Subject: Small floating auger dredger, about ten a year

Hello,

We are a small workboat builder and make each boat to order, mostly for councils, estates and fish farms. They need silt cleared from ponds and narrow canals that larger dredgers can't reach. One person must be able to rig and drive the boat. We expect to sell ten a year and want the works cost below 90,000 euros.

It should clear a lane at least 1.1 m wide in water 1.4 m deep, and pump 100 m³/h of slurry at 2 bar. Stones up to 30 mm must pass. Allow for 50 kg of silt clinging to the head and 1,000 N on the driver's seat. The customer's pipeline bolts on at the stern: DN100 PN10, 220 mm across, eight 18 mm holes on a 180 mm circle.

It travels on a lorry, so keep it within 2.55 m wide, 6.5 m long and 2.7 m high. The lorry's crane lifts 2.5 t at the reach we need. Some sites have a water gate 2.2 m wide; outboard gear may come off for that.

The hull may draw 0.5 m at work. It will often sit on the bed at the margins, and the engine must keep running there. Water is fresh or brackish, with weed and sand. We want four hours' work on one filling, and walking pace, 4 km/h, between lanes.

Drivers won't be sailors. Normal work shouldn't heel the boat more than 8 degrees, and no wrong lever may swamp it.

Our shop and the firms around us cover casting, machining, moulding, laminating, forging, printing, plate and tube work, heat treatment and coating. Hydraulics and engines can be bought in.

Regards

**Design reasoning**

**What governs the boat**

The 2.2 m gate, the 2.5 t crane and the 1.4 m of water pull against each other. The load cases are:
- the loaded head at full reach
- full slew torque against the bed
- full propeller thrust
- the hull aground

I take the head as 270 kg with its 50 kg of silt, an estimate to be weighed.

**1. Hold the bed, and cut with an arm**

A dredger hauled along a cable needs anchors on both banks, which is poor work for one person. I use two tilting legs (spuds) and a slewing boom and stick. At full depth the stick pivot is 590 mm above the keel. The stick hangs 950, the head 620 and the auger's radius 135, so the cut is 1,115 below the keel. With 450 of draught that is 1.56 m.

**2. A narrow aluminium hull, made heavy by water**

The hull is 1,900 wide. With the spud carriers off, the widest fittings measure 1,920, leaving 140 a side at the gate. The skin is 5 mm 5052-H32 and the bottom 10 mm, because it grounds. Over 20 m² of skin and 6.5 m² of bottom would weigh about 0.85 t more in steel of the same thickness, which breaks the crane limit.

A light, narrow boat is tender. Two wing tanks, each 0.41 × 0.435 × 2.855 m, take 1,020 litres after launching. They are pumped full, so they have no free surface. At 3.3 t, a 7.4 m² waterplane gives 0.45 m of draught.

**3. Cut straight ahead**

Wide swings would heel this hull. Boom and stick cut lanes ahead, and the slew shifts the lane by 15° at most. The head then gives 270 × 9.81 × 2.1 × sin 15° = 1.4 kNm, against an estimated 2.1 kNm of righting moment at 8°.

Fixed stops hold the slew there: a tongue on the turret's base meets the sides of a notch in a 20 mm plate, welded across the well. The slew's peak of 4.6 kNm presses with 4.6 / 0.235 = 20 kN on 20 × 20 mm, or 49 MPa; 5052-H32 yields at 130 or more.

The controller is to stop moves that add heel at 8°. A separate tilt switch cuts the valves' supply at 12°.

**4. Put the pump on the head**

A deck pump would have to suck slurry up a long hose. On the head its inlet is flooded. A 220 mm open impeller at 2,000 rpm has a tip speed of 23 m/s. The motor gives 95 Nm, or 20 kW; 100 m³/h at 2 bar is 5.6 kW of useful work. A grate with 35 mm holes guards a 36 mm gap at the cutwater.

Opposite-handed flights bring silt to the middle. A motor at each end avoids a chain running in sand. Together they give 800 Nm, or 5.9 kN at the 135 mm radius.

**5. Spuds one person can shift**

Each spud is a 120 × 6 tube of 6063-T6, 3.6 m long. It weighs 26 kg; steel would weigh 75. Feeding the full depth by cylinder takes 1,750 of stroke. The cost aim decides for 500 of stroke and six pin holes 250 apart, set by hand with the spud level.

At full depth the head works 1.75 m from the slew axis and 3.02 m ahead of the spuds, which stand 2.09 m apart. Full slew torque then puts 4 / 1.75 × 3.02 / 2.09 = 3.3 kN on each tip, or 8.2 kNm at the hinge 2.5 m above. The tilt cylinder holds 64.1 kN × 1.25 × 0.117 m = 9.4 kNm. At the slew's peak of 4.6 kNm, or with the head drawn in closer than 1.3 m, the cylinder gives way first, so the slew's pressure must be set lower. Bending at the lower guide, fore-and-aft and sideways together, is 7.8 + 2.7 kNm over 99,000 mm³, about 106 MPa against 170 at yield, before the nearby pin holes, which must be added.

**6. What each axis needs and has**

Cylinder figures are for pulling at 160 bar. For boom, stick and head the need is weight in air; the rest is left for cutting.

| Axis | Needs | Has |
|---|---|---|
| Slew | 8 kNm × sin 8° = 1.1 kNm | 4 kNm, self-locking worm |
| Boom | about 7.5 kNm | 81.7 kN × 0.143 m = 11.7 kNm |
| Stick | about 4.2 kNm | 37 kN × 0.126 m = 4.7 kNm |
| Head | 270 × 9.81 × 0.72 = 1.9 kNm | 37 kN × 0.085 m = 3.1 kNm |
| Spud tilt, level | 1.1 kNm | 64.1 kN × 0.064 m = 4.1 kNm |
| Trim, lowered | 3.3 kN × 0.64 m = 2.1 kNm | 20.1 kN × 0.139 m = 2.8 kNm |

The boom is a box of 6 mm S355 sides and 5 mm S235 folds. With 9 kNm and 100 kN of compression at its waist it sees 69 + 30 = 99 MPa. About 8 kNm of overturning loads the worst of the slewing drive's sixteen M12 bolts with 4 × 8,000 / (16 × 0.175) = 11 kN. Pins are hardened 420 stainless in bronze bushes.

**7. Move, and keep running aground**

A steered, tilting stern leg carries a 400 mm propeller with 95 Nm at 1,200 rpm, or 11.9 kW. Ideal static thrust, (2ρAP²)^⅓, is at most 3.3 kN. Stowed, the propeller clears the keel line. Cooling water enters through a transom grating whose chest opens 115 above the keel, so the bed doesn't block it.

**8. One engine, short hose runs**

- Slurry pump: 63 l/min at 250 bar. Auger and other axes: 66 l/min at 180 bar. Together 46 kW of oil, so I buy a 55 kW diesel and a tandem pump.
- Bought complete: slewing drive, cylinders, motors, 13-section valve bank, cooler and seat.
- Arm hoses pass under the cockpit, make one bend of 260 radius and rise behind the turret. Free loops cross the joints.
- The slurry hose slides through two rings to a steel deck pipe, which unscrews when worn.
- Controls are 12 V and CAN. The stop button centres all valves and stops the engine.

**Making ten a year**

- Hull, arm and brackets: laser-cut plate, bent where needed and welded. Slots and holes cost no tooling.
- Side decks and hatch: punched and embossed, with flats left for fittings.
- Pin bores: reamed or bored after welding, which would pull them out of line.
- Volute: sand-cast ductile iron, because its curved passage needs a core. Impeller: investment-cast 420, then hardened.
- Four spud liners a boat: sintered PA12; forty a year don't pay for a mould.

**Assembly and service**

1. Weld the hull and its tanks, screw the backing ring under the well floor, close the decks, leak-test and paint.
2. Fit bilge pumps and floor, then valves, tanks, battery and engine through the hatch opening.
3. Fit seat, consoles and hatch.
4. Bolt on slewing drive and turret; pin on boom and stick.
5. Fit auger and pump to the head, and pin it on.
6. Mount spuds and stern drive, lay hoses, fill, bleed, and test the stop and tilt switch.

Pins are greased through their heads. The pump's seal has its own oil chamber, with plugs to check for water.

**Check against the brief**

- Lane 1.1 m: met, 1.26 m over the flights. The end walls and motors stand up to 0.3 m outside the cut on each side, so deep silt is taken in layers.
- Depth 1.4 m: met, 1.56 m.
- 100 m³/h at 2 bar: to be tested.
- 30 mm stones: met, 35 mm grate.
- 50 kg of silt: met, included in the arm loads.
- Seat 1,000 N: met; 100 Nm over the pedestal's 1,750 mm³ is 57 MPa, and 139 Nm over the floor's 420 × 10² / 6 = 7,000 mm³ is 20 MPa, both under the alloy's 130.
- Pipeline flange: met with a standard steel PN10 blank flange, 20 mm thick and bored to suit the 100 mm pipe. It weighs 4.4 kg; an 8 mm ring would save 2.6 kg at the stern, but isn't rated for PN10's 10 bar.
- Transport: met, 2.31 × 5.75 × 2.40 m.
- Lift 2.5 t: to be weighed. The pieces add up to 2.04 t; hoses, oil and fuel come on top.
- Gate 2.2 m: met at 1.92 m, but two tight dowels per carrier must be driven out, its hose uncoupled, and carrier and spud, about 110 kg, lifted off with a hoist.
- Draught 0.5 m: 0.45 m calculated on an even keel; the trim with the arm out must be worked out, then tested afloat.
- Running aground: to be tested.
- Four hours: 54 kW × 0.27 l/kWh is 15 l/h, so the 66 litres within the dip pipe's reach give 4.4 hours; to be tested.
- 4 km/h: to be tested.
- Heel 8°: 5 to 7° estimated with the head on the bed, but about 8° with the arm at full reach and 15° aside; to be tested by inclining. That leaves no margin: if it shows more, the stop's notch must be narrowed.
- No swamping: missed until the heel from a single spud is known. The slewing drive has no stop of its own, and the 8° guard depends on firmware still to be written. Without both guards, and with the spuds off the bed, the worst pose within 45° of slew is estimated at 25°, and the coaming floods at 36°. So the fixed stops hold the slew to 15° either side, at the cost of reach sideways: the arm at full reach then heels the boat with 8 kNm × sin 15° = 2.1 kNm, about its righting moment at 8°. One spud can do far more. Fed out on hard ground, its cylinder presses with up to 20.1 kN at 1.045 m from the middle, or 21 kNm, and only the two guards stand against that. How far the boat heels when a spud is pinned too deep, tilted down on hard ground and then fed out must be worked out, and with it the pressure that the spuds' valve sections may have. Emptying one wing tank alone gives 0.51 × 9.81 × 0.74 = 3.7 kNm, and neither guard stops the ballast pump, which needs an interlock. The transom's hose slot has only an edge guard and can flood before the coaming, so it must be sealed.
- One-person working: to be tested.
- Brackish water, weed and sand: not shown. 420 stainless can pit there, so the grade for pins and pump must be settled; clogging and wear need a trial.
- Below 90,000 euros: not costed; parts and hours must be priced before release. The short spud feed serves it.

The hold in soft silt stays open. Each spud has only about 1.9 kN there (estimate), against 3.3 kN at full slew torque, and the pair's 3.8 kN is less than the auger's 5.9 kN. Larger feet or lower pressure limits must be worked out. The head has no roll joint, so a level finishing pass needs the slew near zero.

The model that follows has nothing that limits how hard a single spud presses. I won't release it until the heel from that is known.

design.py (build123d, millimetres) builds the pieces and their assembly, and ends with product, the parts list, where each made piece names the folder of its shop programs. Part 1 of 6:

FILE: design.py
"""Floating auger dredger: aluminium pontoon, slewing arm, auger head with slurry pump, two spuds and a stern drive."""

from collections import defaultdict
from math import atan2, cos, degrees, dist, hypot, pi, radians, sin, sqrt, tan

from build123d import *

# x runs across, y aft from the front edge of the main deck, z up from the keel. Pairs are (y, z) unless said otherwise.

# ---- Plate, bends and threads
SKIN, BOTTOM, PAD, PLATE, LUG = 5, 10, 15, 10, 12
ALLOY_BEND, STEEL_BEND, THIN, THIN_BEND = 8, 6, 3, 4
PITCH = {3: 0.5, 4: 0.7, 5: 0.8, 6: 1, 8: 1.25, 10: 1.5, 12: 1.75, 16: 1.5, 22: 1.5, 27: 2, 36: 2, 50: 1.5, 95: 2}
CLEAR = {3: 3.4, 4: 4.5, 5: 5.5, 6: 6.6, 8: 9, 10: 11, 12: 13.5}
HEADS = {3: (5.5, 2.5), 4: (7, 3), 5: (8.5, 4), 6: (10, 5), 8: (13, 6), 10: (16, 8), 12: (18, 10)}  # ISO 4762: head, key
PRESS, BUSH_PRESS, BEARING_FIT, RUNNING, WELD_PLAY, WELD_GROOVE = 0.04, 0.06, 0.016, 0.1, 0.4, 4
# Every screw and dowel is set with locking compound, which also seals threads and parts stainless steel from aluminium.

# ---- O-rings, NBR, squeezed by a fifth
O_RINGS = {"Face ring": (70, 3), "Pilot ring": (84, 3), "Throat ring": (220, 3), "Outlet ring": (94, 3), "Shaft ring": (25, 2)}  # bore, cord
GLAND_DEPTH, GROOVE_WIDTH, FACE_RECESS, OUTLET_RECESS, SHAFT_RECESS = 2.4, 4, 77, 101, (28.2, 2.8)

# ---- Hull
HALF_BEAM, DECK, STERN = 950, 900, 2900
INSIDE, UNDER_DECK = HALF_BEAM - SKIN, DECK - SKIN
STEP, FOREDECK, DECK_EDGE = 150, 750, 40
SHOULDER, BROW, NOSE, NOSE_HALF, KNUCKLE = -620, -1000, -1070, 690, 650
CHINE, BOW_SEAM = 150, -540
WELL_HALF, WELL_BACK, WELL_FLOOR, WELL_THICK, GIRDER = 320, -190, 630, 20, 8
BOW_TOP = WELL_FLOOR - WELL_THICK
FOREDECK_PATH = [(DECK_EDGE, DECK), (0, DECK), (-STEP, FOREDECK), (SHOULDER, FOREDECK), (BROW, FOREDECK), (NOSE, KNUCKLE), (NOSE, BOW_TOP)]
BOW_PATH = [(NOSE, BOW_TOP), (NOSE, CHINE), (SHOULDER, 0), (BOW_SEAM, 0)]
CHEEK_LENGTH = hypot(INSIDE - NOSE_HALF, SHOULDER - NOSE)
TRUNK_HALF, COCKPIT_END, BAY_END = 530, 1150, 2740
WING = TRUNK_HALF + SKIN
COAMING, COAMING_FRONT, SILL = (60, 30, 3), -60, 20
COAMING_TOP = DECK + COAMING[1]
WING_FRAMES, FRAME_BEAM, BOTTOM_FRAMES, TRANSOM_RIB = (340, 460, 920), 200, (410, 780), 100
FRAME_TAB, WELL_RIB = 120, (130, 200)  # a frame's tab through the deck; the ribs under the slewing drive: distance from its axis, depth
BALLAST_TOP, BALLAST_VALVE, BALLAST_SWITCH = 450, (2055, 55), (2050, 410)  # each wing holds 510 litres of water below this
SCUPPER, SCUPPERS = 24, (70, 2860)  # the dry space over each ballast tank drains into the bilge at both ends
BALLAST_VENT, BALLAST_DRAIN, BOW_DRAIN = (620, 1330), (740, 45), (0, 45)  # (x, y), (x, z), (x, z)
HAND_HOLE, HAND_HOLES, BOW_HAND_HOLE = 150, ((200, 690), (BALLAST_VENT[1], 620), (2690, 700)), (0, 560)  # to the hoses in the wings, and (x, z) in the bow
PORT_HOLE, SKIN_HOLE, ANODE_AT = 30, 50.5, (720, 160)  # for M27 and M50 fittings; (x, z)
CHEST, CHEST_AT, CHEST_DEPTH, CHEST_RIM = (200, 120, 5, 8), (420, 170), 70, 22  # the sea chest on the transom: its tube, and (x, z)
GRATING, SEACOCKS, SEACOCK_BORE = (6, 100, 12, 15), ((470, CHEST_AT[1]), (378, CHEST_AT[1])), 38  # slots: wide, long, pitch, count; (x, z) for cooling and for ballast
SAE_FLANGE, SAE_BOLTS, SAE_BORE, SAE_PAD = (90, 116, 12), (50.8, 88.9), 60, 20  # ISO 6162-1 DN64 with M12 screws, and the pad that takes them
FLOOR, LEDGE, FLOOR_SCREWS = 335, (40, 6), (115, 595, 1075)
FLOOR_OPENING, FLOOR_OPENING_AT, FLOOR_LAP = (540, 170), (120, 163), 26  # over the forward bilge pump and the bow's drain plug: (x, y)
FLOOR_SCREW_X = TRUNK_HALF - 25
BEARER_TOP, BEARER_WIDTH, BEARER_HOLE_Y = 105, 70, 45
TANK_BEARERS, ENGINE_BEARERS = (1370, 1980), (2150, 2600)
ENGINE_FOOT_X, SIDE_BAY_X, SIDE_BAY_PITCH = 220, 385, 160
TREAD, TREAD_HEIGHT, TREAD_PITCH = (36, 7), 1.5, 68
LIFT_LUG_X, LIFT_LUG_Y, LIFT_LUG_LENGTH = HALF_BEAM - PAD / 2, (45, 2865), 170  # over the side plates
CLEAT_AT = (835, DECK_EDGE + PAD)  # (x, y), over the front bulkhead
PIPE_X, PIPE_Z, PIPE_D, PIPE_WALL, PIPE_FROM, PIPE_TO, SADDLES = -670, 975, 100, 4, -110, 3500, (180, 1500, 2820)
SADDLE_WIDTH, SADDLE_SCREWS = 110, (80, 16)  # the steel pipe is a wear part, and unscrews from the deck: the screws' distance and height
DN100, FLANGE_NECK = (220, 180, 18, 20), (135, 35)  # DN100 PN10 flange: outside, bolt circle, eight holes, thickness

# ---- Hatch, cockpit and engine bay
HATCH_HALF, HATCH_FRONT, HATCH_CREASE, HATCH_BACK, HATCH_TOP, HATCH_BROW = 550, 1140, 1560, 2800, 1010, 975
HATCH_PATH = [(HATCH_BACK, COAMING_TOP), (HATCH_BACK, HATCH_TOP), (HATCH_CREASE, HATCH_TOP), (HATCH_FRONT, HATCH_BROW), (HATCH_FRONT, COAMING_TOP)]
HATCH_SLOPE = degrees(atan2(HATCH_TOP - HATCH_BROW, HATCH_CREASE - HATCH_FRONT))
GRIP_X, GRIP_ALONG, GRIP_SLOT, GRIP_SCREWS = 390, 290, (100, 30), 124
HATCH_HINGE, HINGE_X, HINGE_LUG_REACH, HATCH_RIBS, HATCH_RIB = (2835, 960), 350, 35, (1620, 2000, 2380), 50
STRUT_FOOT, STRUT_HEAD, HATCH_OPEN, SHOULDER_SCREW = (2050, 800), (2580, HATCH_TOP - THIN - (HATCH_HINGE[1] - DECK)), 70, (12, 12, 16)
STRUT_X = TRUNK_HALF - 20
STRUT_MIDDLE = STRUT_X - SHOULDER_SCREW[1] / 2
SEAT_Y, SEAT_BASE, SEAT_SCREWS, PEDESTAL = 690, 600, (280, 280), (400, 420)
CONSOLE_X, CONSOLE_Y, CONSOLE_TOP, CONSOLE, FOOT = 375, 610, 830, (560, 240), 45
JOYSTICK_Y, JOYSTICK_PITCH, JOYSTICK_SCREWS, BUTTON_Y, SWITCH_PANEL_Y = -160, 108, 36, 60, -238
PANEL_SCREWS, DISPLAY_AT = [(-36, 0), (36, 0)], (-250, 790)  # (x, z)
TANK, TANK_PORTS, TANK_THREADS = (270, 550, 500), (-210, -90, 40, 180), (27, 36, 36, 36)  # 70 litres
BAFFLE, BAFFLE_Y, TANK_DRAIN_Z = (190, 470), -150, 40
SUCTION_REACH, SUCTION_TAIL, OIL_PUMP_LENGTH = 95, (60, 64, 60), 400  # the valve's elbow from its pad; a hose tail's outside, bead and length
TANK_Y, ENGINE_Y = sum(TANK_BEARERS) / 2, sum(ENGINE_BEARERS) / 2
MOUNT_HEIGHT, CRANK_HEIGHT, BELL_FACE = 40, 160, -350
VALVE_Z, VALVE_BOLTS, VALVE_PITCH, VALVE_SIZE = 580, (700, 140), 48, (660, 110, 200)
MAIN_SWITCH_AT, FUSE_AT, HEEL_SENSOR_AT, HEEL_SWITCH_AT = (-440, 720), (-440, 560), (440, 560), (440, 450)  # (x, z)
BOX, BOX_Z, BOX_SCREWS, BOX_LID_SCREWS, GLAND_PITCH = (280, 170, 60), 570, (304, 120), (264, 154), 28
BOARD, BOARD_HOLES, BOARD_Z = (240, 100, 1.6), (228, 88), 28
BATTERY, BATTERY_PLAY, BATTERY_RODS = (175, 353, 175), 2, 206  # EN 50342-2 LB5
EXHAUST_AT, BILGE_OUTLETS, VENT_OUTLET_Z = (450, 640), ((780, 780), (-290, 700)), 780  # (x, z) in the transom
EXHAUST_TAIL, EXHAUST_BORE, EXHAUST_THREAD = 90, 84, 95  # the wet exhaust is of size 90 throughout
BILGE_PUMPS, BILGE_RISER, BILGE_RUN = ((276, FLOOR_OPENING_AT[1]), (BILGE_OUTLETS[1][0], 2700)), 456, 560  # (x, y); the forward hose's x and height
DECK_FILL_AT, MANIFOLD, ELBOW_DROP = (-460, 2850), (140, 415), 60  # (x, y); (x, z) on the engine
WATERLOCK, WATERLOCK_AT, WATERLOCK_Y = (440, 130, 195), (125, 2722), 2710  # its body, the body's middle (x, y), and the line of its ports; it stands 32 off the sump
WATERLOCK_FOOT, GOOSENECK, GOOSENECK_FOOT = (215, 2815), (155, 840), 620  # (x, y); its legs' distance and its crown's height; the height of its inlet
GOOSENECK_AT = (2600, 830)  # its bracket on the engine bay's side wall
COOLER_Y, BALLAST_PUMP_Y, STRAINER_AT, SIPHON_AT = -150, 180, (2530, 680), (2420, 850)  # the first two from the tray's middle
HOSE_RUN, UNDER_FLOOR, SPUD_HOSE_RUN, HOSE_ROWS = 190, FLOOR - 50, 785, (1185, 1240)  # heights, and the valve bank's two rows of ports
WELL_HOSES, BOW_BEND, STERN_HOSES = -250, 260, (-300, 800)  # y where the hoses rise through the well's floor, after one bend of that radius; (x, z)
TWIN, MAIN, FEED, DRAIN, SUCTION, RETURN = 32, 32, 22, 16, 72, 44  # oil hoses, outside: a pair of DN8 in spiral wrap; single DN19, DN13, DN10, DN60 and DN32
HOSE_BEND = {MAIN: 122, FEED: 92}  # compact high-pressure hose bends to 120 in DN19 and to 90 in DN13
WATER, INTAKE, COOLING, INJECTION, EXHAUST, FILL, PILOT, STARTER, LEAD = 26, 48, 36, 32, 102, 46, 12, 14, 8
BOW_LANES = {"lift": (-192, TWIN), "auger B": (-158, FEED), "auger A": (-130, FEED), "curl": (-96, TWIN), "crowd": (-48, TWIN),
             "sensors": (-16, LEAD), "pump A": (30, MAIN), "pump B": (66, MAIN), "drain": (104, DRAIN), "slew": (144, TWIN)}  # x and diameter of what runs to the bow
OPENINGS = {"Grommet": (40, 40, SKIN), "Frame guard": (60, 60, SKIN), "Floor guard": (60, 60, PLATE), "Bulkhead guard": (470, 60, SKIN),
            "Lead guard": (290, 30, SKIN), "Transom guard": (200, 44, SKIN)}  # long, wide, wall
TRANSIT, GROMMET = OPENINGS["Bulkhead guard"][:2], OPENINGS["Grommet"][0]

# ---- Pins
SMALL_PIN, LARGE_PIN, PIN_HEAD, CAP_THICK, END_PLAY = 25, 40, 8, 6, 1
SMALL_BUSH, LARGE_BUSH, SPUD_BUSH, BUSH_FLANGE = (25, 32, 25), (40, 48, 40), (70, 80, 50), 2  # bore, outside, length
SMALL_HUB, LARGE_HUB, BOSS, SPUD_BOSS = (50, 123.5), (65, 149), (70, 35), (100, 50)  # outside, length
EYE_WIDTH, EYE_GAP, TAIL_BOSS, DOUBLER_D = 50, 52, (45, 34), 62
PIN_FLAT, PIN_STOP = 2.5, (10, 24)  # the flat on a pin's head lies that far outside its shank, against a welded stop
GREASE_WAY, GREASE_HOLE, GREASE_REACH, SPUD_NIPPLE = 8.5, 4, 77, 35  # the bore along a pin, the cross hole and how far in it can lie
RELIEF, RELIEF_ANGLE = (0.8, 0.3, 2.5), 15  # DIN 509 E under a pin's head: radius, depth, width

# ---- Arm
SLEW_Y, RING_D, RING_HEIGHT, RING_INNER_PCD, RING_OUTER_PCD = -690, 350, 85, 175, 270
BACKING_RING, BACKING_SCREWS = (215, 76, 20), 96  # outside, bore, thickness
TURRET_D, TURRET_THICK, TURRET_GAP, TURRET_CHEEK = 340, 20, 174, 15
TURRET_TOP = WELL_FLOOR + RING_HEIGHT + TURRET_THICK
SLEW_LIMIT, STOP_NOTCH, STOP_REACH, TONGUE = 15, (180, 60), 235, (100, 270)  # degrees; the notch's width and its height over the well's floor; ahead of the slew's axis: the stop, the tongue's root and tip
BOOM_FOOT, BOOM_WAIST, BOOM_TIP = (-810, 850), (-712, 1400), (-1070, 2125)
LIFT_BASE, LIFT_EYE, CROWD_BASE = (-560, 980), (-630, 1550), (-590, 1690)  # behind the boom
BOOM_GAP, BOOM_SIDE, BOOM_END_R, BOOM_EAR_R, BOOM_LAND = 150, 6, 55, 38, 8
BOOM_BACK_PATH = [(-840, 930), (-757, 930), (-708, 1615), (-895, 1925), (-975, 1877)]
BOOM_BELLY_PATH = [(-985, 1880), (-862, 1585), (-852, 915)]
STICK_LEAN, STICK, STICK_TOP, STICK_END = 8, (120, 100), 115, 990  # its box: wide, deep
STICK_TAIL, CURL_BASE, IDLER_PIVOT, CURL_EYE, HEAD_PIVOT = (-55, 235), (-95, -90), (0, -790), (-120, -720), (0, -950)  # in the stick's frame
LINK_GAP, PUSH_GAP, LINK_R, PUSH_WIDTH = 124, 86, 27, 42
HOSE_RING, HOSE_EYE, RING_STUB, RING_SWEEP = (112, 14), (58, 6), 32, 359.5  # radius and rod, stand-off, degrees up to the seam
STICK_RING_AT, STICK_RING_TILT, BOOM_RING_AT, BOOM_EYE_AT = (-66, 30), 45, (-730, 1500), (-820, 1300)
RING_FOOT = (30, 56, 6)  # the stick's ring is screwed on: its foot's width, the screws' distance, its thickness
BOOM_SENSOR_AT, STICK_SENSOR_Z, SENSOR_SCREWS = (-800, 1080), -480, 56

# ---- Head, about the auger's axis
HEAD_HANG, HEAD_LUG = (360, 620), (227, 636)  # its two pins
HOOD_HALF, HOOD_TOP, HOOD_CREASE, HOOD_BROW, HOOD_THICK = 768, 160, -100, (-180, 95), 4
HOOD_PATH = [(160, -115), (160, 85), (85, HOOD_TOP), (HOOD_CREASE, HOOD_TOP), HOOD_BROW, (HOOD_BROW[0], 62)]
INLET, INLET_Y, GRATE_HOLE, GRATE_PITCH = (300, 120), -8, 35, 43  # the grate keeps out what the cutwater wouldn't pass
NECK_PATH = [(234, -60), (321, 205), (374, 520), (231, 520)]  # the back and top of the box between the head's brackets
GUARD, GUARD_AT, GUARD_GAPS = (400, 125, 45), (545, -22), (90, 6, 122)  # three gaps between its feet: long, high, pitch
TEE_AT, TEE_SCREWS = (-265, 30), 50  # (x, y)
COLLAR_D, COLLAR_HEIGHT, COLLAR_SCREW_DROP, COLLAR_SWEEP = 390, 90, 18, 359.8
COLLAR_WALL, COLLAR_SEAT = 6, (381, 35)  # the seat is turned, and a plug keeps it round in welding: diameter, depth
SKIRT_PATH = [(145, -112), (65, -160), (-65, -160), (-145, -112)]  # (x, y)
CORE_D, CORE_WALL, FLIGHT_D, FLIGHT_PITCH, FLIGHT_TURN, FLIGHT_THICK, FLIGHT_START = 60.3, 5, 270, 280, 275, 5, 200
FLIGHT_RISE, FLIGHT_GAP = FLIGHT_PITCH * FLIGHT_TURN / 360, 2  # degrees between two flights, for the weld
BOLT_PHASE, GUSSET, GUSSET_X = 45, (110, 48, 6), 150  # the paddles' gussets: reach along the paddle and square to it, thickness
AUGER_FLANGE, COUPLING_BUSH = 20, (32, 18, 26)  # bonded rubber bushes couple each end to its stub: outside, inner sleeve and its length

# ---- Drive cartridge of auger, steering and propeller: z from the inner face of the plate that carries it
SAE_A_SPIGOT, SAE_A_BOLTS, MOTOR_SHAFT, MOTOR_KEY = 82.55, 106.4, 32, (10, 19.3)  # SAE A flange; DIN 6885 keyway
TAPER, CONE_WIDTH, CUP_WIDTH = (50, 90, 21.75), 20, 17  # bearing 30210, ISO 355
HOUSING_D, HOUSING_LENGTH, HOUSING_PCD, NUT_FACE, HOUSING_RIB = 145, 74, 122, 13, 6
OUTER_BEARING, CUP_FACE = NUT_FACE + TAPER[2] + HOUSING_RIB, NUT_FACE + TAPER[2] - CUP_WIDTH
SEAL_SEAT, SEAL_D = OUTER_BEARING + TAPER[2], 60
STUB_FACE, FLANGE_D, FLANGE_PCD, END_CAP, STUB_RECESS = 89, 145, 122, (42, 7), 12
# The carrying plate's thickness sets the face ring's squeeze, so both its faces are machined, to LUG within 0.1, from plate of PAD.
MOTOR_PORT = (58, -62)  # the ports' face toward +y, and their place along the axis
MOTOR_SPIGOT_FACE, PILOT_GROOVE, TIP_ROOM = -6, 5, (13, 1.5)  # the last takes the tips of the motor's screws: diameter, depth
AUGER_FLOAT = (COUPLING_BUSH[2] - AUGER_FLANGE) / 2
CORE_HALF = HOOD_HALF - STUB_FACE - AUGER_FLOAT - AUGER_FLANGE

# ---- Slurry pump: z from the top of the collar
VOLUTE_FOOT, VOLUTE_MID, VOLUTE_TOP, BARREL_R, THROAT, PUMP_PCD = 60, 135, 205, 142, 226, 250
SCROLL_R, SCROLL_WALL, SCROLL_LEFT, SCROLL_RIGHT, SCROLL_START = 52, 8, 116, 180, 100  # its section, and the radii of its centre line
CUTWATER_R, CUTWATER_ARC = 142, (250, 40)  # it stands 36 off the vanes' tips; the gap's first angle and its span
FLUSH_PORT_Z, FLUSH_PORT_ANGLES = 79, (195, 235)
CLAMP_LUG, CLAMP_LUG_ANGLES = (48, 64, 14), (40, 125)  # two lugs on its back, by which it is screwed to the mill's table
OUTLET_Y, OUTLET_R, OUTLET_BORE, OUTLET_PITCH, SPIGOT_LEAN, SPIGOT_HEADING, SPIGOT_LENGTH = -205, 62, 88, 154, 22, 150, 240
EYE_D, WEAR_THICK, WEAR_PCD = 130, 30, 180
IMPELLER_D, VANES, VANE_HEIGHT, VANE_THICK, SHROUD, IMPELLER_HUB = 220, 3, 60, 10, 10, (56, 38, 83)
IMPELLER_Z = VOLUTE_FOOT + WEAR_THICK + 1
COVER_D, COVER_THICK, COVER_SPIGOT, THROAT_GROOVE = 272, 14, 28, 8
BACK_VANES, BACK_VANE, BACK_LINER, HUB_ROOM = 6, (36, 106, 8, 6), 8, 58  # they fling the sand away from the shaft: radius from and to, width, height
SEAL, SEAL_RING, SEAL_LIP = (35, 50, 64), 9, 3  # a double seal: shaft, seats' outside, length over both seats; a seat's length, and the shoulder behind it
SEAL_ROOM, CHAMBER, CHAMBER_PILOT = 69, 20, 8  # its oil chamber: bore, height of the ring that closes it, and that ring's spigot
SEAL_Z = VOLUTE_TOP - COVER_SPIGOT + SEAL_LIP
HOSE_D, CUFF, BEAD, SPIGOT_WALL = 120, 80, 103, 6
COVER_TOP = VOLUTE_TOP + COVER_THICK
COLUMN_Z = COVER_TOP + CHAMBER
COLUMN_LENGTH, COLUMN_D, COLUMN_FOOT, COLUMN_HEAD, COLUMN_PCD, COLUMN_BEAD = 340, 84, (136, 14), (156, 22), 112, (98, 145, 159)
PUMP_MOTOR_SPIGOT, PUMP_MOTOR_NOSE, PUMP_MOTOR_PCD = 100, 9, 125  # ISO 3019-2
THRUST, ROLLER, ROLLER_Z = (30, 62, 23.8), (30, 62, 16), 224  # bearings 3206 and NU206
PUMP_SHAFT, PUMP_KEY, COUPLING = 25, (8, 7, 32), (45, 84)  # DIN 6885 keys
SHAFT_FOOT = IMPELLER_Z + IMPELLER_HUB[1] + 1
JOURNAL_Z = COLUMN_Z + 8
COUPLING_Z = COLUMN_Z + ROLLER_Z + ROLLER[2]
SHAFT_TOP = COUPLING_Z + 42
KEY_Z = (SHAFT_FOOT + 22, COUPLING_Z + 21)

# ---- Spuds
SPUD_X, SPUD_Z, SPUD, SPUD_FROM, SPUD_LENGTH = 1045, 840, (120, 6, 10), -340, 3600  # tube: side, wall, corner
SLEEVE, SLEEVE_FROM, SLEEVE_LENGTH, BAND = (140, 5, 10), 260, 1040, 168
LINER_LENGTH, LINER_FLANGE, LINER_SCREWS = 90, 6, 149
SPUD_HINGE, FEED_BASE, FEED_EYE, FEED_STROKE = (400, 1020), (620, 975), (1940, 975), 500
LOCK_PIN_Y, SPUD_COLLAR, SPUD_COLLAR_FROM, SPUD_COLLAR_LENGTH = 1855, (140, 8, 16), 1820, 190
TILT_X, TILT_GAP, TILT_LEVER, TILT_EYE_ANGLE, TILT_BASE = 850, 140, 140, 20, (920, 1020)  # with the spud upright, the cylinder acts on a lever of 117
TILT_WAIST = 75
TILT_FOOT, TILT_FOOT_Y, TILT_SCREWS_Y, TILT_SCREW_X = (180, 740), 635, (-340, -130, 130, 340), 52
TILT_FLOOR = DECK + PAD + LUG
SPUD_SHAFT, SPUD_SHAFT_D = (735, 961, 1133), 80  # x of its inner end, shoulder and outer end
DOWEL, DOWEL_HOLE, DOWELS, LINER_PLAY = 20, 19.97, (-13, 13), 1.5  # the dowels are ground to m6, and their holes reamed under size
LOCK_PIN, LOCK_HOLE, LOCK_PITCH, LOCK_STEPS = (20, 155), 20.5, 250, 5  # pinned deepest and fed out, the tip is 1475 under the keel
DECK_GLANDS, DECK_GLAND = ((850, HOSE_ROWS[1]), (770, 205)), (66, 28, 18)  # (x, y); its flange, its height, its stem

STERN_FOOT, STERN_FOOT_Z, STERN_SCREWS = (290, 480), 640, (236, 200)
STERN_FACE = STERN + PAD + LUG
TRIM_PIVOT, TRIM_BASE, TRIM_EYE = (2990, 490), (3080, 1000), (3130, 487)
STEER_Y, STEER_PLATE_Z, PROPELLER_Z, TRIMMED_UP = 3400, 430, -150, 30  # sizes hold with the leg lowered; it is stowed that many degrees up
PROPELLER_SIZE, PROPELLER_HUB, POD_D, POD_TAB = (400, 250), (60, 70), 155, (50, 150)  # diameter and pitch; the tab's width and height
PROPELLER_SEAT, PORT_WINDOW = 40, (90, 50)  # the steering motor's G1/2 fittings and their socket pass this window in the yoke
LEG_TOP = STEER_PLATE_Z - STUB_FACE - LUG

# ---- Cylinders: bore, rod, closed length, stroke, width of the base eye, width of the rod eye
LIFT_RAM, CROWD_RAM, CURL_RAM = (90, 40, 570, 385, 172, 148), (63, 32, 533, 310, 148, EYE_WIDTH), (63, 32, 605, 150, 118, 72)
TILT_RAM, FEED_RAM, TRIM_RAM = (80, 36, 389, 197, 70, EYE_WIDTH), (50, 30, 820, FEED_STROKE, 70, 70), (50, 30, 410, 107, 80, 122)
OIL_PRESSURE = 16  # MPa


# ======================================================================== drawing aids

def polar(radius, angle, centre=(0, 0)):
    return centre[0] + radius * cos(radians(angle)), centre[1] + radius * sin(radians(angle))


def bolt_circle(diameter, count, start=0):
    return [polar(diameter / 2, start + 360 * k / count) for k in range(count)]


def corners(width, height, centre=(0, 0)):
    return [(centre[0] + a * width / 2, centre[1] + b * height / 2) for a in (-1, 1) for b in (-1, 1)]


def heading(a, b):
    return degrees(atan2(b[1] - a[1], b[0] - a[0]))


def turn_at(a, b, c):
    """Degrees by which the path a, b, c turns to the left at b."""
    return (heading(b, c) - heading(a, b) + 180) % 360 - 180


def inset(path, by):
    """The path moved to its left."""
    turns = [0, *(turn_at(*three) for three in zip(path, path[1:], path[2:])), 0]
    ways = [heading(*path[:2]), *(heading(a, b) for a, b in zip(path, path[1:]))]
    return [polar(by / cos(radians(turn / 2)), way + turn / 2 + 90, point) for point, way, turn in zip(path, ways, turns)]


def joined(stretches):
    """A face inside arcs (three points), lines (two) and corners (one) that straight lines link up."""
    edges = []
    for this, following in zip(stretches, stretches[1:] + stretches[:1]):
        if len(this) > 1:
            edges.append(Edge.make_three_point_arc(*this) if len(this) == 3 else Edge.make_line(*this))
        if dist(this[-1], following[0]) > 1e-6:
            edges.append(Edge.make_line(this[-1], following[0]))
    face = Face(Wire(edges))
    return face if face.normal_at().Z > 0 else -face


class Outline(BaseSketchObject):
    """A polygon. A corner's third number is its radius or, if negative, its chamfer."""

    def __init__(self, *points, mode=Mode.ADD):
        stretches = []
        for before, point, after in zip(points[-1:] + points, points, points[1:] + points[:1]):
            size, turn, way = point[2] if len(point) > 2 else 0, turn_at(before, point, after), heading(before, point)
            if not size or abs(turn) < 1e-6:
                stretches.append([point[:2]])
                continue
            leg = size * tan(radians(abs(turn) / 2)) if size > 0 else -size
            crown = [polar(size / cos(radians(turn / 2)) - size, way + turn / 2 + (90 if turn > 0 else -90), point)] if size > 0 else []
            stretches.append([polar(-leg, way, point), *crown, polar(leg, way + turn, point)])
        super().__init__(joined(stretches), mode=mode)


class Belt(BaseSketchObject):
    """The outline of a lug or link: a belt laid anticlockwise round circles (x, y, radius) and sharp corners (x, y)."""

    def __init__(self, *circles, mode=Mode.ADD):
        circles = [(*c, 0)[:3] for c in circles]
        normals = [heading(a, b) - degrees(atan2(sqrt(dist(a[:2], b[:2]) ** 2 - (a[2] - b[2]) ** 2), a[2] - b[2]))
              for a, b in zip(circles, circles[1:] + circles[:1])]
        stretches = []
        for circle, arrive, leave in zip(circles, normals[-1:] + normals, normals):
            wrap = (leave - arrive) % 360
            stretches.append([polar(circle[2], arrive + wrap * k / 2, circle) for k in range(3 if circle[2] else 1)])
        super().__init__(joined(stretches), mode=mode)


class Strip(BaseSketchObject):
    """The section of a folded sheet, whose metal lies to the left of the path."""

    def __init__(self, path, thickness, radius):
        turns = [0, *(turn_at(*three) for three in zip(path, path[1:], path[2:])), 0]
        near = [(*point, turn and radius + thickness * (turn > 0)) for point, turn in zip(path, turns)]
        far = [(*point, turn and radius + thickness * (turn < 0)) for point, turn in zip(inset(path, thickness), turns)]
        super().__init__(Outline(*near, *far[::-1], mode=Mode.PRIVATE))


class Folded(BasePartObject):
    """A folded sheet of changing width: panels and bends along a path on the plane, each between the two heights that span(point) gives."""

    def __init__(self, plane, path, thickness, radius, span):
        def limits(points):
            return max(span(p)[0] for p in points), min(span(p)[1] for p in points)

        turns = [0, *(turn_at(*three) for three in zip(path, path[1:], path[2:])), 0]
        legs = [(radius + thickness * (turn > 0)) * tan(radians(abs(turn) / 2)) for turn in turns]
        solids = []
        for k, (a, b) in enumerate(zip(path, path[1:])):
            way, turn = heading(a, b), turns[k + 1]
            ends = polar(legs[k], way, a), polar(-legs[k + 1], way, b)
            (low_a, high_a), (low_b, high_b) = (limits([end, polar(thickness, way + 90, end)]) for end in ends)
            panel = Face(Wire.make_polygon([(*ends[0], low_a), (*ends[1], low_b), (*ends[1], high_b), (*ends[0], high_a)]))
            solids.append(Solid.extrude(panel, Vector(*polar(thickness, way + 90))))
            if turn:
                side = 90 if turn > 0 else -90
                centre = polar(radius + thickness * (turn > 0), way + side, ends[1])
                inner, outer = ([polar(r, way - side + turn * j / 2, centre) for j in range(3)] for r in (radius, radius + thickness))
                low, high = limits(inner + outer)
                solids.append(Solid.extrude(Pos(0, 0, low) * joined([inner, outer[::-1]]), Vector(0, 0, high - low)))
        super().__init__(plane.location * solids[0].fuse(*solids[1:]).clean().solid())


class Holes(BaseSketchObject):
    """Round holes of one size in a sketch."""

    def __init__(self, diameter, *places):
        super().__init__(Compound([Pos(*place) * Face(Wire.make_circle(diameter / 2)) for place in places]), mode=Mode.SUBTRACT)


class TappedHole(BasePartObject):
    """A blind thread into the face at z = 0, with its tap drill two pitches deeper."""

    def __init__(self, size, depth):
        core, floor = (size - PITCH[size]) / 2, depth + 2 * PITCH[size]
        section = [(0, 0), (size / 2, 0), (size / 2, -depth), (core, -depth), (core, -floor), (0, -floor - 0.6 * core)]
        super().__init__(Solid.revolve(Face(Wire.make_polygon([(r, 0, z) for r, z in section])), 360, Axis.Z), mode=Mode.SUBTRACT)


class Tread(BasePartObject):
    """A rib of the tread pattern, standing on z = 0."""

    def __init__(self, mode=Mode.ADD):
        foot = Wire.make_rect(TREAD[0] + 2 * TREAD_HEIGHT, TREAD[1] + 2 * TREAD_HEIGHT)
        super().__init__(Solid.make_loft([foot, Pos(0, 0, TREAD_HEIGHT) * Wire.make_rect(*TREAD)], ruled=True), mode=mode)


def tread_field(x_from, x_to, y_from, y_to, free=()):
    """(x, y, angle) of each rib in a field, but for the rectangles (x from, x to, y from, y to) that stay flat."""
    across, along = int((x_to - x_from) // TREAD_PITCH), int((y_to - y_from) // TREAD_PITCH)
    grid = [((x_from + x_to + (2 * i + 1 - across) * TREAD_PITCH) / 2, (y_from + y_to + (2 * j + 1 - along) * TREAD_PITCH) / 2,
          45 if (i + j) % 2 else -45) for i in range(across) for j in range(along)]
    reach = TREAD[0] * 0.75
    return [(x, y, angle) for x, y, angle in grid if not any(a - reach < x < b + reach and c - reach < y < d + reach for a, b, c, d in free)]


def ribs(field, plane):
    return [plane.location * Pos(x, y) * Rot(0, 0, angle) for x, y, angle in field]


LOW, HIGH = (Align.CENTER, Align.CENTER, Align.MIN), (Align.CENTER, Align.CENTER, Align.MAX)


# ======================================================================== hull: marine aluminium, MIG welded

def bow_span(point):
    """The width between the bow's cheeks."""
    half = min(INSIDE, INSIDE - (INSIDE - NOSE_HALF) * (SHOULDER - point[0]) / (SHOULDER - NOSE))
    return -half, half


def make_bottom_plate():  # thick, for the boat sits on the bed in the shallows
    with BuildPart() as plate:
        with BuildSketch():
            Outline((-INSIDE, BOW_SEAM), (INSIDE, BOW_SEAM), (INSIDE, STERN), (-INSIDE, STERN))
        extrude(amount=BOTTOM)
    return plate.part


def make_bow_plate():
    with BuildPart() as plate:
        Folded(Plane.YZ, BOW_PATH, SKIN, ALLOY_BEND, bow_span)
    return plate.part


def make_side_plate():
    with BuildPart() as plate:
        with BuildSketch():
            Outline((SHOULDER, 0), (STERN, 0), (STERN, DECK), (0, DECK), (-STEP, FOREDECK), (SHOULDER, FOREDECK))
        extrude(amount=SKIN)
    return plate.part


def make_bow_cheek():
    brow = CHEEK_LENGTH * (SHOULDER - BROW) / (SHOULDER - NOSE)
    with BuildPart() as plate:
        with BuildSketch():
            Outline((0, 0), (CHEEK_LENGTH, CHINE), (CHEEK_LENGTH, KNUCKLE), (brow, FOREDECK), (0, FOREDECK))
        extrude(amount=SKIN)
    return plate.part


SMALL_OUTLETS = [*BILGE_OUTLETS, *((side * BALLAST_VENT[0], VENT_OUTLET_Z) for side in (-1, 1))]


def panel_holes(*centres):
    return [(x + dx, y + dy) for x, y in centres for dx, dy in PANEL_SCREWS]


def make_transom():
    with BuildPart() as plate:
        with BuildSketch():
            Outline((-INSIDE, BOTTOM), (INSIDE, BOTTOM), (INSIDE, UNDER_DECK), (-INSIDE, UNDER_DECK))
            Holes(EXHAUST_THREAD + 0.5, EXHAUST_AT)
            Holes(SAE_BORE, SEACOCKS[0])
            Holes(PORT_HOLE, SEACOCKS[1])
            Holes(27.5, *SMALL_OUTLETS)
            Holes(PORT_HOLE, *((side * BALLAST_DRAIN[0], BALLAST_DRAIN[1]) for side in (-1, 1)))
            with Locations(STERN_HOSES):
                SlotOverall(*OPENINGS["Transom guard"][:2], mode=Mode.SUBTRACT)
        extrude(amount=SKIN)
    return plate.part


def make_front_bulkhead():
    with BuildPart() as plate:
        with BuildSketch():
            Outline((-INSIDE, BOTTOM), (INSIDE, BOTTOM), (INSIDE, UNDER_DECK), (-INSIDE, UNDER_DECK))
            Holes(HAND_HOLE, BOW_HAND_HOLE)
            Holes(PORT_HOLE, BOW_DRAIN)
            Holes(5, *panel_holes(DISPLAY_AT))
            with Locations((0, HOSE_RUN)):
                SlotOverall(*TRANSIT, mode=Mode.SUBTRACT)
        extrude(amount=SKIN)
    return plate.part


def make_cockpit_bulkhead():
    with BuildPart() as plate:
        with BuildSketch():
            Outline((-TRUNK_HALF, BOTTOM), (TRUNK_HALF, BOTTOM), (TRUNK_HALF, COAMING_TOP), (-TRUNK_HALF, COAMING_TOP))
            with Locations((0, HOSE_RUN)):
                SlotOverall(*TRANSIT, mode=Mode.SUBTRACT)
            with Locations((0, UNDER_FLOOR)):
                SlotOverall(*OPENINGS["Lead guard"][:2], mode=Mode.SUBTRACT)
            Holes(CLEAR[10], *corners(*VALVE_BOLTS, (0, VALVE_Z)))
            Holes(52, MAIN_SWITCH_AT, HEEL_SWITCH_AT)
            Holes(50, (0, BOTTOM))  # limber hole
            Holes(5, *corners(*BOX_SCREWS, (0, BOX_Z)), *sensor_holes(HEEL_SENSOR_AT), *panel_holes(MAIN_SWITCH_AT, FUSE_AT, HEEL_SWITCH_AT))
        extrude(amount=SKIN)
    return plate.part


def trunk_side(grommets=(), screws=()):
    with BuildPart() as plate:
        with BuildSketch():
            Outline((DECK_EDGE, BOTTOM), (STERN - SKIN, BOTTOM), (STERN - SKIN, UNDER_DECK), (DECK_EDGE, UNDER_DECK))
            Holes(GROMMET, *((y, SPUD_HOSE_RUN) for y in HOSE_ROWS), *grommets)
            Holes(HAND_HOLE, *HAND_HOLES)
            Holes(PORT_HOLE, BALLAST_VALVE, BALLAST_SWITCH)
            Holes(SCUPPER, *((y, BALLAST_TOP + SCUPPER / 2 + 2) for y in SCUPPERS))
            if screws:
                Holes(5, *screws)
        extrude(amount=SKIN)
    return plate.part


def make_left_trunk_side():
    return trunk_side()


def make_right_trunk_side():
    return trunk_side([(BILGE_PUMPS[0][1], BILGE_RUN)], panel_holes(STRAINER_AT, SIPHON_AT, GOOSENECK_AT))


WING_MIDDLE, WING_WIDTH, WING_HEIGHT = (WING + INSIDE) / 2, INSIDE - WING, UNDER_DECK - BALLAST_TOP
FRAME_HOSE = (DECK_GLANDS[1][0] - WING_MIDDLE, SPUD_HOSE_RUN - BALLAST_TOP)
TAB_SLOT, TAB_SLOTS = (FRAME_TAB + 2, SKIN + WELD_PLAY), [(TILT_X, y - SKIN / 2) for y in WING_FRAMES]


def make_wing_frame():  # its tab passes the deck and is welded from above into the spud's pad
    half, snipe, sill = WING_WIDTH / 2, 20, 60
    with BuildPart() as plate:
        with BuildSketch():
            Outline((-half, 0, -snipe), (half, 0, -snipe), (half, WING_HEIGHT, -snipe), (-half, WING_HEIGHT, -snipe))
            with Locations((TILT_X - WING_MIDDLE, WING_HEIGHT)):
                Rectangle(FRAME_TAB, SKIN + PAD - WELD_GROOVE, align=LOW[1:])
            with Locations((0, (sill + WING_HEIGHT - FRAME_BEAM) / 2)):
                RectangleRounded(WING_WIDTH - 140, WING_HEIGHT - FRAME_BEAM - sill, 70, mode=Mode.SUBTRACT)
            Holes(OPENINGS["Frame guard"][0], FRAME_HOSE)
        extrude(amount=SKIN)
    return plate.part


def make_ballast_tank_top():
    with BuildPart() as plate:
        with BuildSketch():
            Outline((WING, DECK_EDGE), (INSIDE, DECK_EDGE), (INSIDE, STERN - SKIN), (WING, STERN - SKIN))
            Holes(PORT_HOLE, BALLAST_VENT)
        extrude(amount=SKIN)
    return plate.part


def make_transom_rib():  # behind the stern drive's cheeks
    aft = STERN - SKIN
    with BuildPart() as plate:
        with BuildSketch():
            Outline((aft - TRANSOM_RIB, BOTTOM), (aft, BOTTOM, -15), (aft, UNDER_DECK, -15), (aft - TRANSOM_RIB, UNDER_DECK))
        extrude(amount=GIRDER)
    return plate.part


def make_port_boss():  # for the ballast seacock and the tanks' fittings
    return round_tube(60, 27, PAD)


SAE_SCREWS = corners(*SAE_BOLTS)


def make_flange_pad():  # for the cooling seacock and the oil tank's suction valve
    with BuildPart() as pad:
        with BuildSketch():
            RectangleRounded(SAE_FLANGE[0] + 6, SAE_FLANGE[1] + 14, 15)
            Holes(SAE_BORE, (0, 0))
            Holes(12, *SAE_SCREWS)
        extrude(amount=SAE_PAD)
    return pad.part


CHEST_FACE = (CHEST[0] + 2 * CHEST_RIM, CHEST[1] + 2 * CHEST_RIM, 12)
GRATING_SCREWS = corners(CHEST[0] + CHEST_RIM, CHEST[1] + CHEST_RIM)


def make_sea_chest():  # its floor stands 110 over the bed when the boat is aground, at the end that is furthest from the auger
    return box_tube(*CHEST, CHEST_DEPTH)


def make_chest_flange():
    with BuildPart() as flange:
        with BuildSketch():
            RectangleRounded(*CHEST_FACE)
            RectangleRounded(CHEST[0] + WELD_PLAY, CHEST[1] + WELD_PLAY, CHEST[3], mode=Mode.SUBTRACT)
            Holes(6, *GRATING_SCREWS)
        extrude(amount=PAD)
    return flange.part


def make_intake_grating():  # eight times the seacock's bore is open, so that the water comes in at 0.12 m/s
    width, length, pitch, count = GRATING
    with BuildPart() as grating:
        with BuildSketch():
            RectangleRounded(*CHEST_FACE)
            with GridLocations(pitch, 0, count, 1):
                SlotOverall(length, width, rotation=90, mode=Mode.SUBTRACT)
            Holes(CLEAR[6], *GRATING_SCREWS)
        extrude(amount=SKIN)
    return grating.part


def make_bow_girder():
    """A wall of the well, carried down to the bottom."""
    top, low = inset(FOREDECK_PATH, SKIN), inset(BOW_PATH, SKIN)
    aft, round_off = DECK_EDGE - SKIN, ALLOY_BEND + 2
    with BuildPart() as plate:
        with BuildSketch():
            Outline((aft, UNDER_DECK), (*top[1], round_off), top[2], (*top[4], round_off), (*top[5], round_off), (*low[1], round_off),
                  (*low[2], round_off), (BOW_SEAM - 15, SKIN), (BOW_SEAM - 5, BOTTOM), (aft, BOTTOM))
            Holes(260, (-330, 300))
        extrude(amount=GIRDER)
    return plate.part


SLEW_BOLTS, TURRET_BOLTS = bolt_circle(RING_INNER_PCD, 16), bolt_circle(RING_OUTER_PCD, 12)


def make_well_floor():
    with BuildPart() as plate:
        with BuildSketch():
            Outline((-WELL_HALF, NOSE), (WELL_HALF, NOSE), (WELL_HALF, WELL_BACK + GIRDER), (-WELL_HALF, WELL_BACK + GIRDER))
            with Locations((0, SLEW_Y)):
                Holes(CLEAR[12], *SLEW_BOLTS)
                Holes(CLEAR[6], *bolt_circle(BACKING_SCREWS, 2))
            with Locations((0, WELL_HOSES)):
                SlotOverall(*TRANSIT, mode=Mode.SUBTRACT)
        extrude(amount=WELL_THICK)
    return plate.part


def make_well_rib():
    with BuildPart() as plate:
        with BuildSketch():
            Outline((-WELL_HALF, -WELL_RIB[1]), (WELL_HALF, -WELL_RIB[1]), (WELL_HALF, 0, -15), (-WELL_HALF, 0, -15))
        extrude(amount=PLATE)
    return plate.part


def make_backing_ring():  # the slewing drive's bolts pass the well floor and draw on steel threads
    outside, bore, thickness = BACKING_RING
    with BuildPart() as ring:
        with BuildSketch():
            Circle(outside / 2)
            Holes(bore, (0, 0))
            Holes(12, *SLEW_BOLTS)
            Holes(6, *bolt_circle(BACKING_SCREWS, 2))
        extrude(amount=thickness)
    return ring.part


def make_slew_stop():  # the turret's tongue swings in its notch
    half, (width, sill), height = WELL_HALF, STOP_NOTCH, TURRET_TOP - WELL_FLOOR
    with BuildPart() as plate:
        with BuildSketch():
            Outline((-half, 0), (half, 0), (half, height), (width / 2, height), (width / 2, sill, 10), (-width / 2, sill, 10), (-width / 2, height),
                  (-half, height))
            with Locations((0, 0)):
                Circle(25, mode=Mode.SUBTRACT)  # limber hole
        extrude(amount=WELL_THICK)
    return plate.part


def make_well_back():
    with BuildPart() as plate:
        with BuildSketch():
            Outline((-WELL_HALF, WELL_FLOOR), (WELL_HALF, WELL_FLOOR), (WELL_HALF, FOREDECK - SKIN), (-WELL_HALF, FOREDECK - SKIN))
        extrude(amount=GIRDER)
    return plate.part


def make_foredeck():
    with BuildPart() as deck:
        Folded(Plane.YZ, FOREDECK_PATH, SKIN, ALLOY_BEND, bow_span)
        with BuildSketch():
            Outline((-WELL_HALF, NOSE - 10), (WELL_HALF, NOSE - 10), (WELL_HALF, WELL_BACK), (-WELL_HALF, WELL_BACK))
        extrude(amount=DECK, mode=Mode.SUBTRACT)
    return deck.part


def deck_field(side):
    """The ribs of a side deck, which leave the seats of its fittings flat."""
    seats = [(TILT_X - TILT_FOOT[0] / 2 - 10, INSIDE, TILT_FOOT_Y - TILT_FOOT[1] / 2 - 15, TILT_FOOT_Y + TILT_FOOT[1] / 2 + 15),
             (CLEAT_AT[0] - 45, INSIDE, 0, LIFT_LUG_Y[0] + LIFT_LUG_LENGTH), (LIFT_LUG_X - 15, INSIDE, LIFT_LUG_Y[1] - LIFT_LUG_LENGTH, STERN),
             *((x - 36, x + 36, y - 36, y + 36) for x, y in DECK_GLANDS),
             *((-PIPE_X - 60, -PIPE_X + 60, y - 10, y + GIRDER + PAD + 5) for y in SADDLES if side < 0)]
    return [(side * x, y, angle) for x, y, angle in tread_field(TRUNK_HALF + COAMING[0] + 10, INSIDE - 5, DECK_EDGE + 10, STERN - 10, seats)]


def side_deck(side):
    with BuildPart() as deck:
        with BuildSketch():
            Outline((side * TRUNK_HALF, DECK_EDGE), (side * INSIDE, DECK_EDGE), (side * INSIDE, STERN), (side * TRUNK_HALF, STERN))
            Holes(SKIN_HOLE, *((side * x, y) for x, y in DECK_GLANDS))
            with Locations(*((side * x, y) for x, y in TAB_SLOTS)):
                Rectangle(*TAB_SLOT, mode=Mode.SUBTRACT)
        extrude(amount=SKIN)
        with Locations(ribs(deck_field(side), Plane.XY.offset(SKIN))):  # embossed, where a rolling mill raises them on one face only
            Tread()
        with Locations(ribs(deck_field(side), Plane.XY)):
            Tread(mode=Mode.SUBTRACT)
    return deck.part


def make_left_deck():
    return side_deck(-1)


def make_right_deck():
    return side_deck(1)


def make_aft_deck():
    with BuildPart() as plate:
        with BuildSketch():
            Outline((-TRUNK_HALF, BAY_END), (TRUNK_HALF, BAY_END), (TRUNK_HALF, STERN), (-TRUNK_HALF, STERN))
            Holes(SKIN_HOLE, DECK_FILL_AT)
        extrude(amount=SKIN)
    return plate.part


def box_tube(width, height, wall, corner, length):
    with BuildPart() as tube:
        with BuildSketch():
            RectangleRounded(width, height, corner)
            RectangleRounded(width - 2 * wall, height - 2 * wall, corner - wall, mode=Mode.SUBTRACT)
        extrude(amount=length)
    return tube.part


def round_tube(outside, bore, length):
    with BuildPart() as tube:
        with BuildSketch():
            Circle(outside / 2)
            Holes(bore, (0, 0))
        extrude(amount=length)
    return tube.part


def make_coaming():
    return box_tube(*COAMING, 4, STERN - COAMING_FRONT)


def make_aft_coaming():
    return box_tube(*COAMING, 4, 2 * TRUNK_HALF)


def make_sill():
    with BuildPart() as bar:
        Box(SILL, SILL, 2 * TRUNK_HALF, align=LOW)
    return bar.part


LEDGE_SCREWS = [Pos(TRUNK_HALF - FLOOR_SCREW_X, 0, y - FLOOR_SCREWS[0] + 40) * Rot(90, 0, 0) for y in FLOOR_SCREWS]


def make_floor_ledge():
    leg, wall = LEDGE
    with BuildPart() as angle:
        with BuildSketch():
            Outline((0, 0), (leg, 0), (leg, wall), (wall, wall), (wall, leg), (0, leg))
        extrude(amount=FLOOR_SCREWS[-1] - FLOOR_SCREWS[0] + 80)
        with Locations(LEDGE_SCREWS):
            Hole(3, wall)
    return angle.part


def make_bearer_web():
    height = BEARER_TOP - PAD - BOTTOM
    with BuildPart() as plate:
        with BuildSketch():
            Outline((-TRUNK_HALF, 0, -12), (TRUNK_HALF, 0, -12), (TRUNK_HALF, height), (-TRUNK_HALF, height))
            with Locations((0, 0)):
                Circle(25, mode=Mode.SUBTRACT)  # limber hole
        extrude(amount=SKIN)
    return plate.part

def make_bearer_flange():
    with BuildPart() as plate:
        with BuildSketch():
            Outline((-TRUNK_HALF, 0), (TRUNK_HALF, 0), (TRUNK_HALF, BEARER_WIDTH), (-TRUNK_HALF, BEARER_WIDTH))
            Holes(10, *((side * x, BEARER_HOLE_Y) for side in (-1, 1)
                  for x in (ENGINE_FOOT_X, SIDE_BAY_X - SIDE_BAY_PITCH / 2, SIDE_BAY_X + SIDE_BAY_PITCH / 2)))
        extrude(amount=PAD)
    return plate.part


TILT_SCREWS = [(side * TILT_SCREW_X, y) for side in (-1, 1) for y in TILT_SCREWS_Y]
STERN_BOLTS = [(side * STERN_SCREWS[0] / 2, row * STERN_SCREWS[1]) for side in (-1, 1) for row in (-1, 0, 1)]


def make_spud_pad():
    with BuildPart() as pad:
        with BuildSketch():
            RectangleRounded(TILT_FOOT[0], TILT_FOOT[1] + 20, 15)
            Holes(12, *TILT_SCREWS)
            with Locations(*((0, y - SKIN / 2 - TILT_FOOT_Y) for x, y in TAB_SLOTS)):  # the slot welds join frame, deck and pad
                Rectangle(TAB_SLOT[0], PAD + SKIN, align=LOW[1:], mode=Mode.SUBTRACT)
        extrude(amount=PAD)
    return pad.part


def make_transom_pad():
    with BuildPart() as pad:
        with BuildSketch():
            RectangleRounded(STERN_FOOT[0] + 20, STERN_FOOT[1], 15)
            Holes(10, *STERN_BOLTS)
        extrude(amount=PAD)
    return pad.part


def make_lifting_lug():
    eye = (LIFT_LUG_LENGTH - 50, 55)
    with BuildPart() as lug:
        with BuildSketch():
            Belt((0, 0), (LIFT_LUG_LENGTH, 0), (*eye, 42), (0, 15))
            Holes(26, eye)  # for a shackle with a 19 mm pin
        extrude(amount=PAD)
    return lug.part


def make_cleat():
    with BuildPart() as cleat:
        with BuildSketch():
            Outline((-34, 0), (-16, 0), (0, 36, 4), (16, 0), (34, 0), (16, 40, 5), (45, 48, 5), (45, 62, 5), (-45, 62, 5), (-45, 48, 5), (-16, 40, 5))
        extrude(amount=PAD)
    return cleat.part


SADDLE_BOLTS = [(side * SADDLE_SCREWS[0] / 2, DECK + SADDLE_SCREWS[1] - PIPE_Z) for side in (-1, 1)]


def cradle(foot, shoulder, play, holes, thickness):
    """A plate across the deck pipe, whose axis is at the origin."""
    half = SADDLE_WIDTH / 2
    with BuildPart() as plate:
        with BuildSketch():
            Outline((-half, foot), (half, foot), (half, shoulder), (-half, shoulder))
            Circle(PIPE_D / 2 + play, mode=Mode.SUBTRACT)
            Holes(holes, *SADDLE_BOLTS)
        extrude(amount=thickness)
    return plate.part


def make_pipe_saddle():
    return cradle(DECK + 2 - PIPE_Z, -20, WELD_PLAY / 2, CLEAR[8], GIRDER)


def make_saddle_lug():
    return cradle(DECK - PIPE_Z, -40, 6, 8, PAD)


def make_deck_pipe():
    return round_tube(PIPE_D, PIPE_D - 2 * PIPE_WALL, PIPE_TO - PIPE_FROM - CUFF)


def make_hose_tail():  # for a 4-inch hose, whose clamp sits behind the bead
    bore, pipe = PIPE_D / 2 - PIPE_WALL, PIPE_D / 2
    with BuildPart() as tail:
        with BuildSketch(Plane.XZ):
            Outline((bore, 0, -0.5), (BEAD / 2, 0, -2), (BEAD / 2, 12), (pipe, 14), (pipe, CUFF, -1), (bore, CUFF, -0.5))
        revolve(axis=Axis.Z)
    return tail.part


def make_pipe_flange():
    with BuildPart() as flange:
        with BuildSketch():
            Circle(DN100[0] / 2)
            Holes(PIPE_D + WELD_PLAY, (0, 0))
            Holes(DN100[2], *bolt_circle(DN100[1], 8, 22.5))
        extrude(amount=DN100[3])
    return flange.part


def make_flange_neck():
    bore, (outside, length) = (PIPE_D + WELD_PLAY) / 2, FLANGE_NECK
    with BuildPart() as neck:
        with BuildSketch(Plane.XZ):
            Outline((bore, 0, -1), (outside / 2, 0, -1), (outside / 2, GIRDER), (bore + 4, length), (bore, length, -1))
        revolve(axis=Axis.Z)
    return neck.part


def eye_lug(reach, hole, thickness):
    """A lug with its hole at the origin and its foot at x = -reach."""
    with BuildPart() as lug:
        with BuildSketch():
            Belt((-reach, -22), (0, 0, 18), (-reach, 22))
            Holes(hole, (0, 0))
        extrude(amount=thickness)
    return lug.part


def make_tapped_lug():
    return eye_lug(HATCH_HINGE[1] - DECK, 10, PAD)


def make_hatch_lug():
    return eye_lug(HINGE_LUG_REACH, SHOULDER_SCREW[0] + 0.5, PLATE)


def make_strut_block():
    with BuildPart() as block:
        with BuildSketch():
            RectangleRounded(70, 70, 10)
            Holes(10, (0, 0))
        extrude(amount=TRUNK_HALF - STRUT_X)
    return block.part


# ======================================================================== hatch, cockpit and tanks

HATCH_FLAT = Plane.XY.offset(HATCH_TOP)
HATCH_RAMP = Plane((0, HATCH_FRONT, HATCH_BROW), (1, 0, 0), (0, -sin(radians(HATCH_SLOPE)), cos(radians(HATCH_SLOPE))))
GRIPS = [(side * GRIP_X, GRIP_ALONG) for side in (-1, 1)]
FLAT_FIELD = tread_field(30 - HATCH_HALF, HATCH_HALF - 30, HATCH_CREASE + 25, HATCH_BACK - 30,
      [(STRUT_X - 30, STRUT_X, STRUT_HEAD[0] - 30, STRUT_HEAD[0] + 30)])
RAMP_FIELD = tread_field(30 - HATCH_HALF, HATCH_HALF - 30, 35, HATCH_CREASE - HATCH_FRONT - 30, [(x - 75, x + 75, y - 22, y + 22) for x, y in GRIPS])


def make_hatch_top():
    with BuildPart() as hatch:
        with BuildSketch(Plane.YZ):
            Strip(HATCH_PATH, THIN, THIN_BEND)
        extrude(amount=HATCH_HALF - THIN, both=True)
        with BuildSketch(HATCH_RAMP):
            with Locations(GRIPS):
                SlotOverall(*GRIP_SLOT)
                with GridLocations(GRIP_SCREWS, 0, 2, 1):
                    Circle(CLEAR[4] / 2)
        extrude(amount=-THIN, mode=Mode.SUBTRACT)
        with Locations(ribs(FLAT_FIELD, HATCH_FLAT) + ribs(RAMP_FIELD, HATCH_RAMP)):  # embossed
            Tread()
        with Locations(ribs(FLAT_FIELD, HATCH_FLAT.offset(-THIN)) + ribs(RAMP_FIELD, HATCH_RAMP.offset(-THIN))):
            Tread(mode=Mode.SUBTRACT)
    return hatch.part


def make_hatch_side():
    with BuildPart() as plate:
        with BuildSketch():
            Outline(HATCH_PATH[0], *((*point, THIN_BEND + THIN) for point in HATCH_PATH[1:-1]), HATCH_PATH[-1])
            Holes(22, STRUT_HEAD)  # the way to the gas spring's screw
            with Locations((ENGINE_Y - 200, (COAMING_TOP + HATCH_TOP) / 2)):  # air for the engine
                with GridLocations(170, 0, 4, 1):
                    SlotOverall(140, 24, mode=Mode.SUBTRACT)
        extrude(amount=THIN)
    return plate.part


def make_hatch_rib():  # a man may stand on the hatch
    half = HATCH_HALF - THIN
    with BuildPart() as plate:
        with BuildSketch():
            Outline((-half, -HATCH_RIB), (half, -HATCH_RIB), (half, 0, -8), (-half, 0, -8))
        extrude(amount=SKIN)
    return plate.part


FLOOR_BOLTS = [(side * FLOOR_SCREW_X, y) for side in (-1, 1) for y in FLOOR_SCREWS]
FLOOR_HATCH_BOLTS = corners(FLOOR_OPENING[0] + FLOOR_LAP, FLOOR_OPENING[1] - 40)
BILGE_RISER_AT = (BILGE_RISER, BILGE_PUMPS[0][1])
PEDESTAL_BOLTS = corners(PEDESTAL[0] + FOOT + 10, PEDESTAL[1] - 60)
CONSOLE_BOLTS = corners(CONSOLE[1] - 60, CONSOLE[0] + FOOT + 10)
JOYSTICKS = [(side * JOYSTICK_PITCH / 2, JOYSTICK_Y) for side in (-1, 1)]
JOYSTICK_BOLTS = [(side * JOYSTICK_SCREWS, side * JOYSTICK_SCREWS) for side in (-1, 1)]


def make_cockpit_floor():
    edge, front, back = TRUNK_HALF - 6, DECK_EDGE + 6, COCKPIT_END - 6
    with BuildPart() as floor:
        with BuildSketch():
            Outline((-edge, front, 8), (edge, front, 8), (edge, back, 8), (125, back), (125, back - 55, 10), (-125, back - 55, 10), (-125, back),
                  (-edge, back, 8))
            Holes(CLEAR[6], *FLOOR_BOLTS)
            Holes(OPENINGS["Floor guard"][0], BILGE_RISER_AT)
            with Locations(FLOOR_OPENING_AT):
                RectangleRounded(*FLOOR_OPENING, 30, mode=Mode.SUBTRACT)
                Holes(6, *FLOOR_HATCH_BOLTS)
            with Locations((0, SEAT_Y)):
                Holes(8, *PEDESTAL_BOLTS)
            with Locations((-CONSOLE_X, CONSOLE_Y), (CONSOLE_X, CONSOLE_Y)):
                Holes(8, *CONSOLE_BOLTS)
                Holes(OPENINGS["Floor guard"][0], (0, 0))
        extrude(amount=PLATE)
    return floor.part


def make_floor_hatch():  # it lifts straight out, and carries no hose or lead
    with BuildPart() as hatch:
        with BuildSketch():
            RectangleRounded(FLOOR_OPENING[0] + 2 * FLOOR_LAP, FLOOR_OPENING[1] + 2 * FLOOR_LAP, 15)
            SlotOverall(*GRIP_SLOT, mode=Mode.SUBTRACT)
            Holes(CLEAR[6], *FLOOR_HATCH_BOLTS)
        extrude(amount=PLATE)
    return hatch.part


def hat(width, height):
    """The outer face of a top-hat section that stands on y = 0."""
    half = width / 2
    return [(half + FOOT, SKIN), (half, SKIN), (half, height), (-half, height), (-half, SKIN), (-half - FOOT, SKIN)]


def make_seat_pedestal():
    with BuildPart() as pedestal:
        with BuildSketch(Plane.XZ):
            Strip(hat(PEDESTAL[0], SEAT_BASE - FLOOR), SKIN, ALLOY_BEND)
        extrude(amount=PEDESTAL[1] / 2, both=True)
        with Locations(PEDESTAL_BOLTS + corners(*SEAT_SCREWS)):
            Hole(CLEAR[8] / 2)
    return pedestal.part
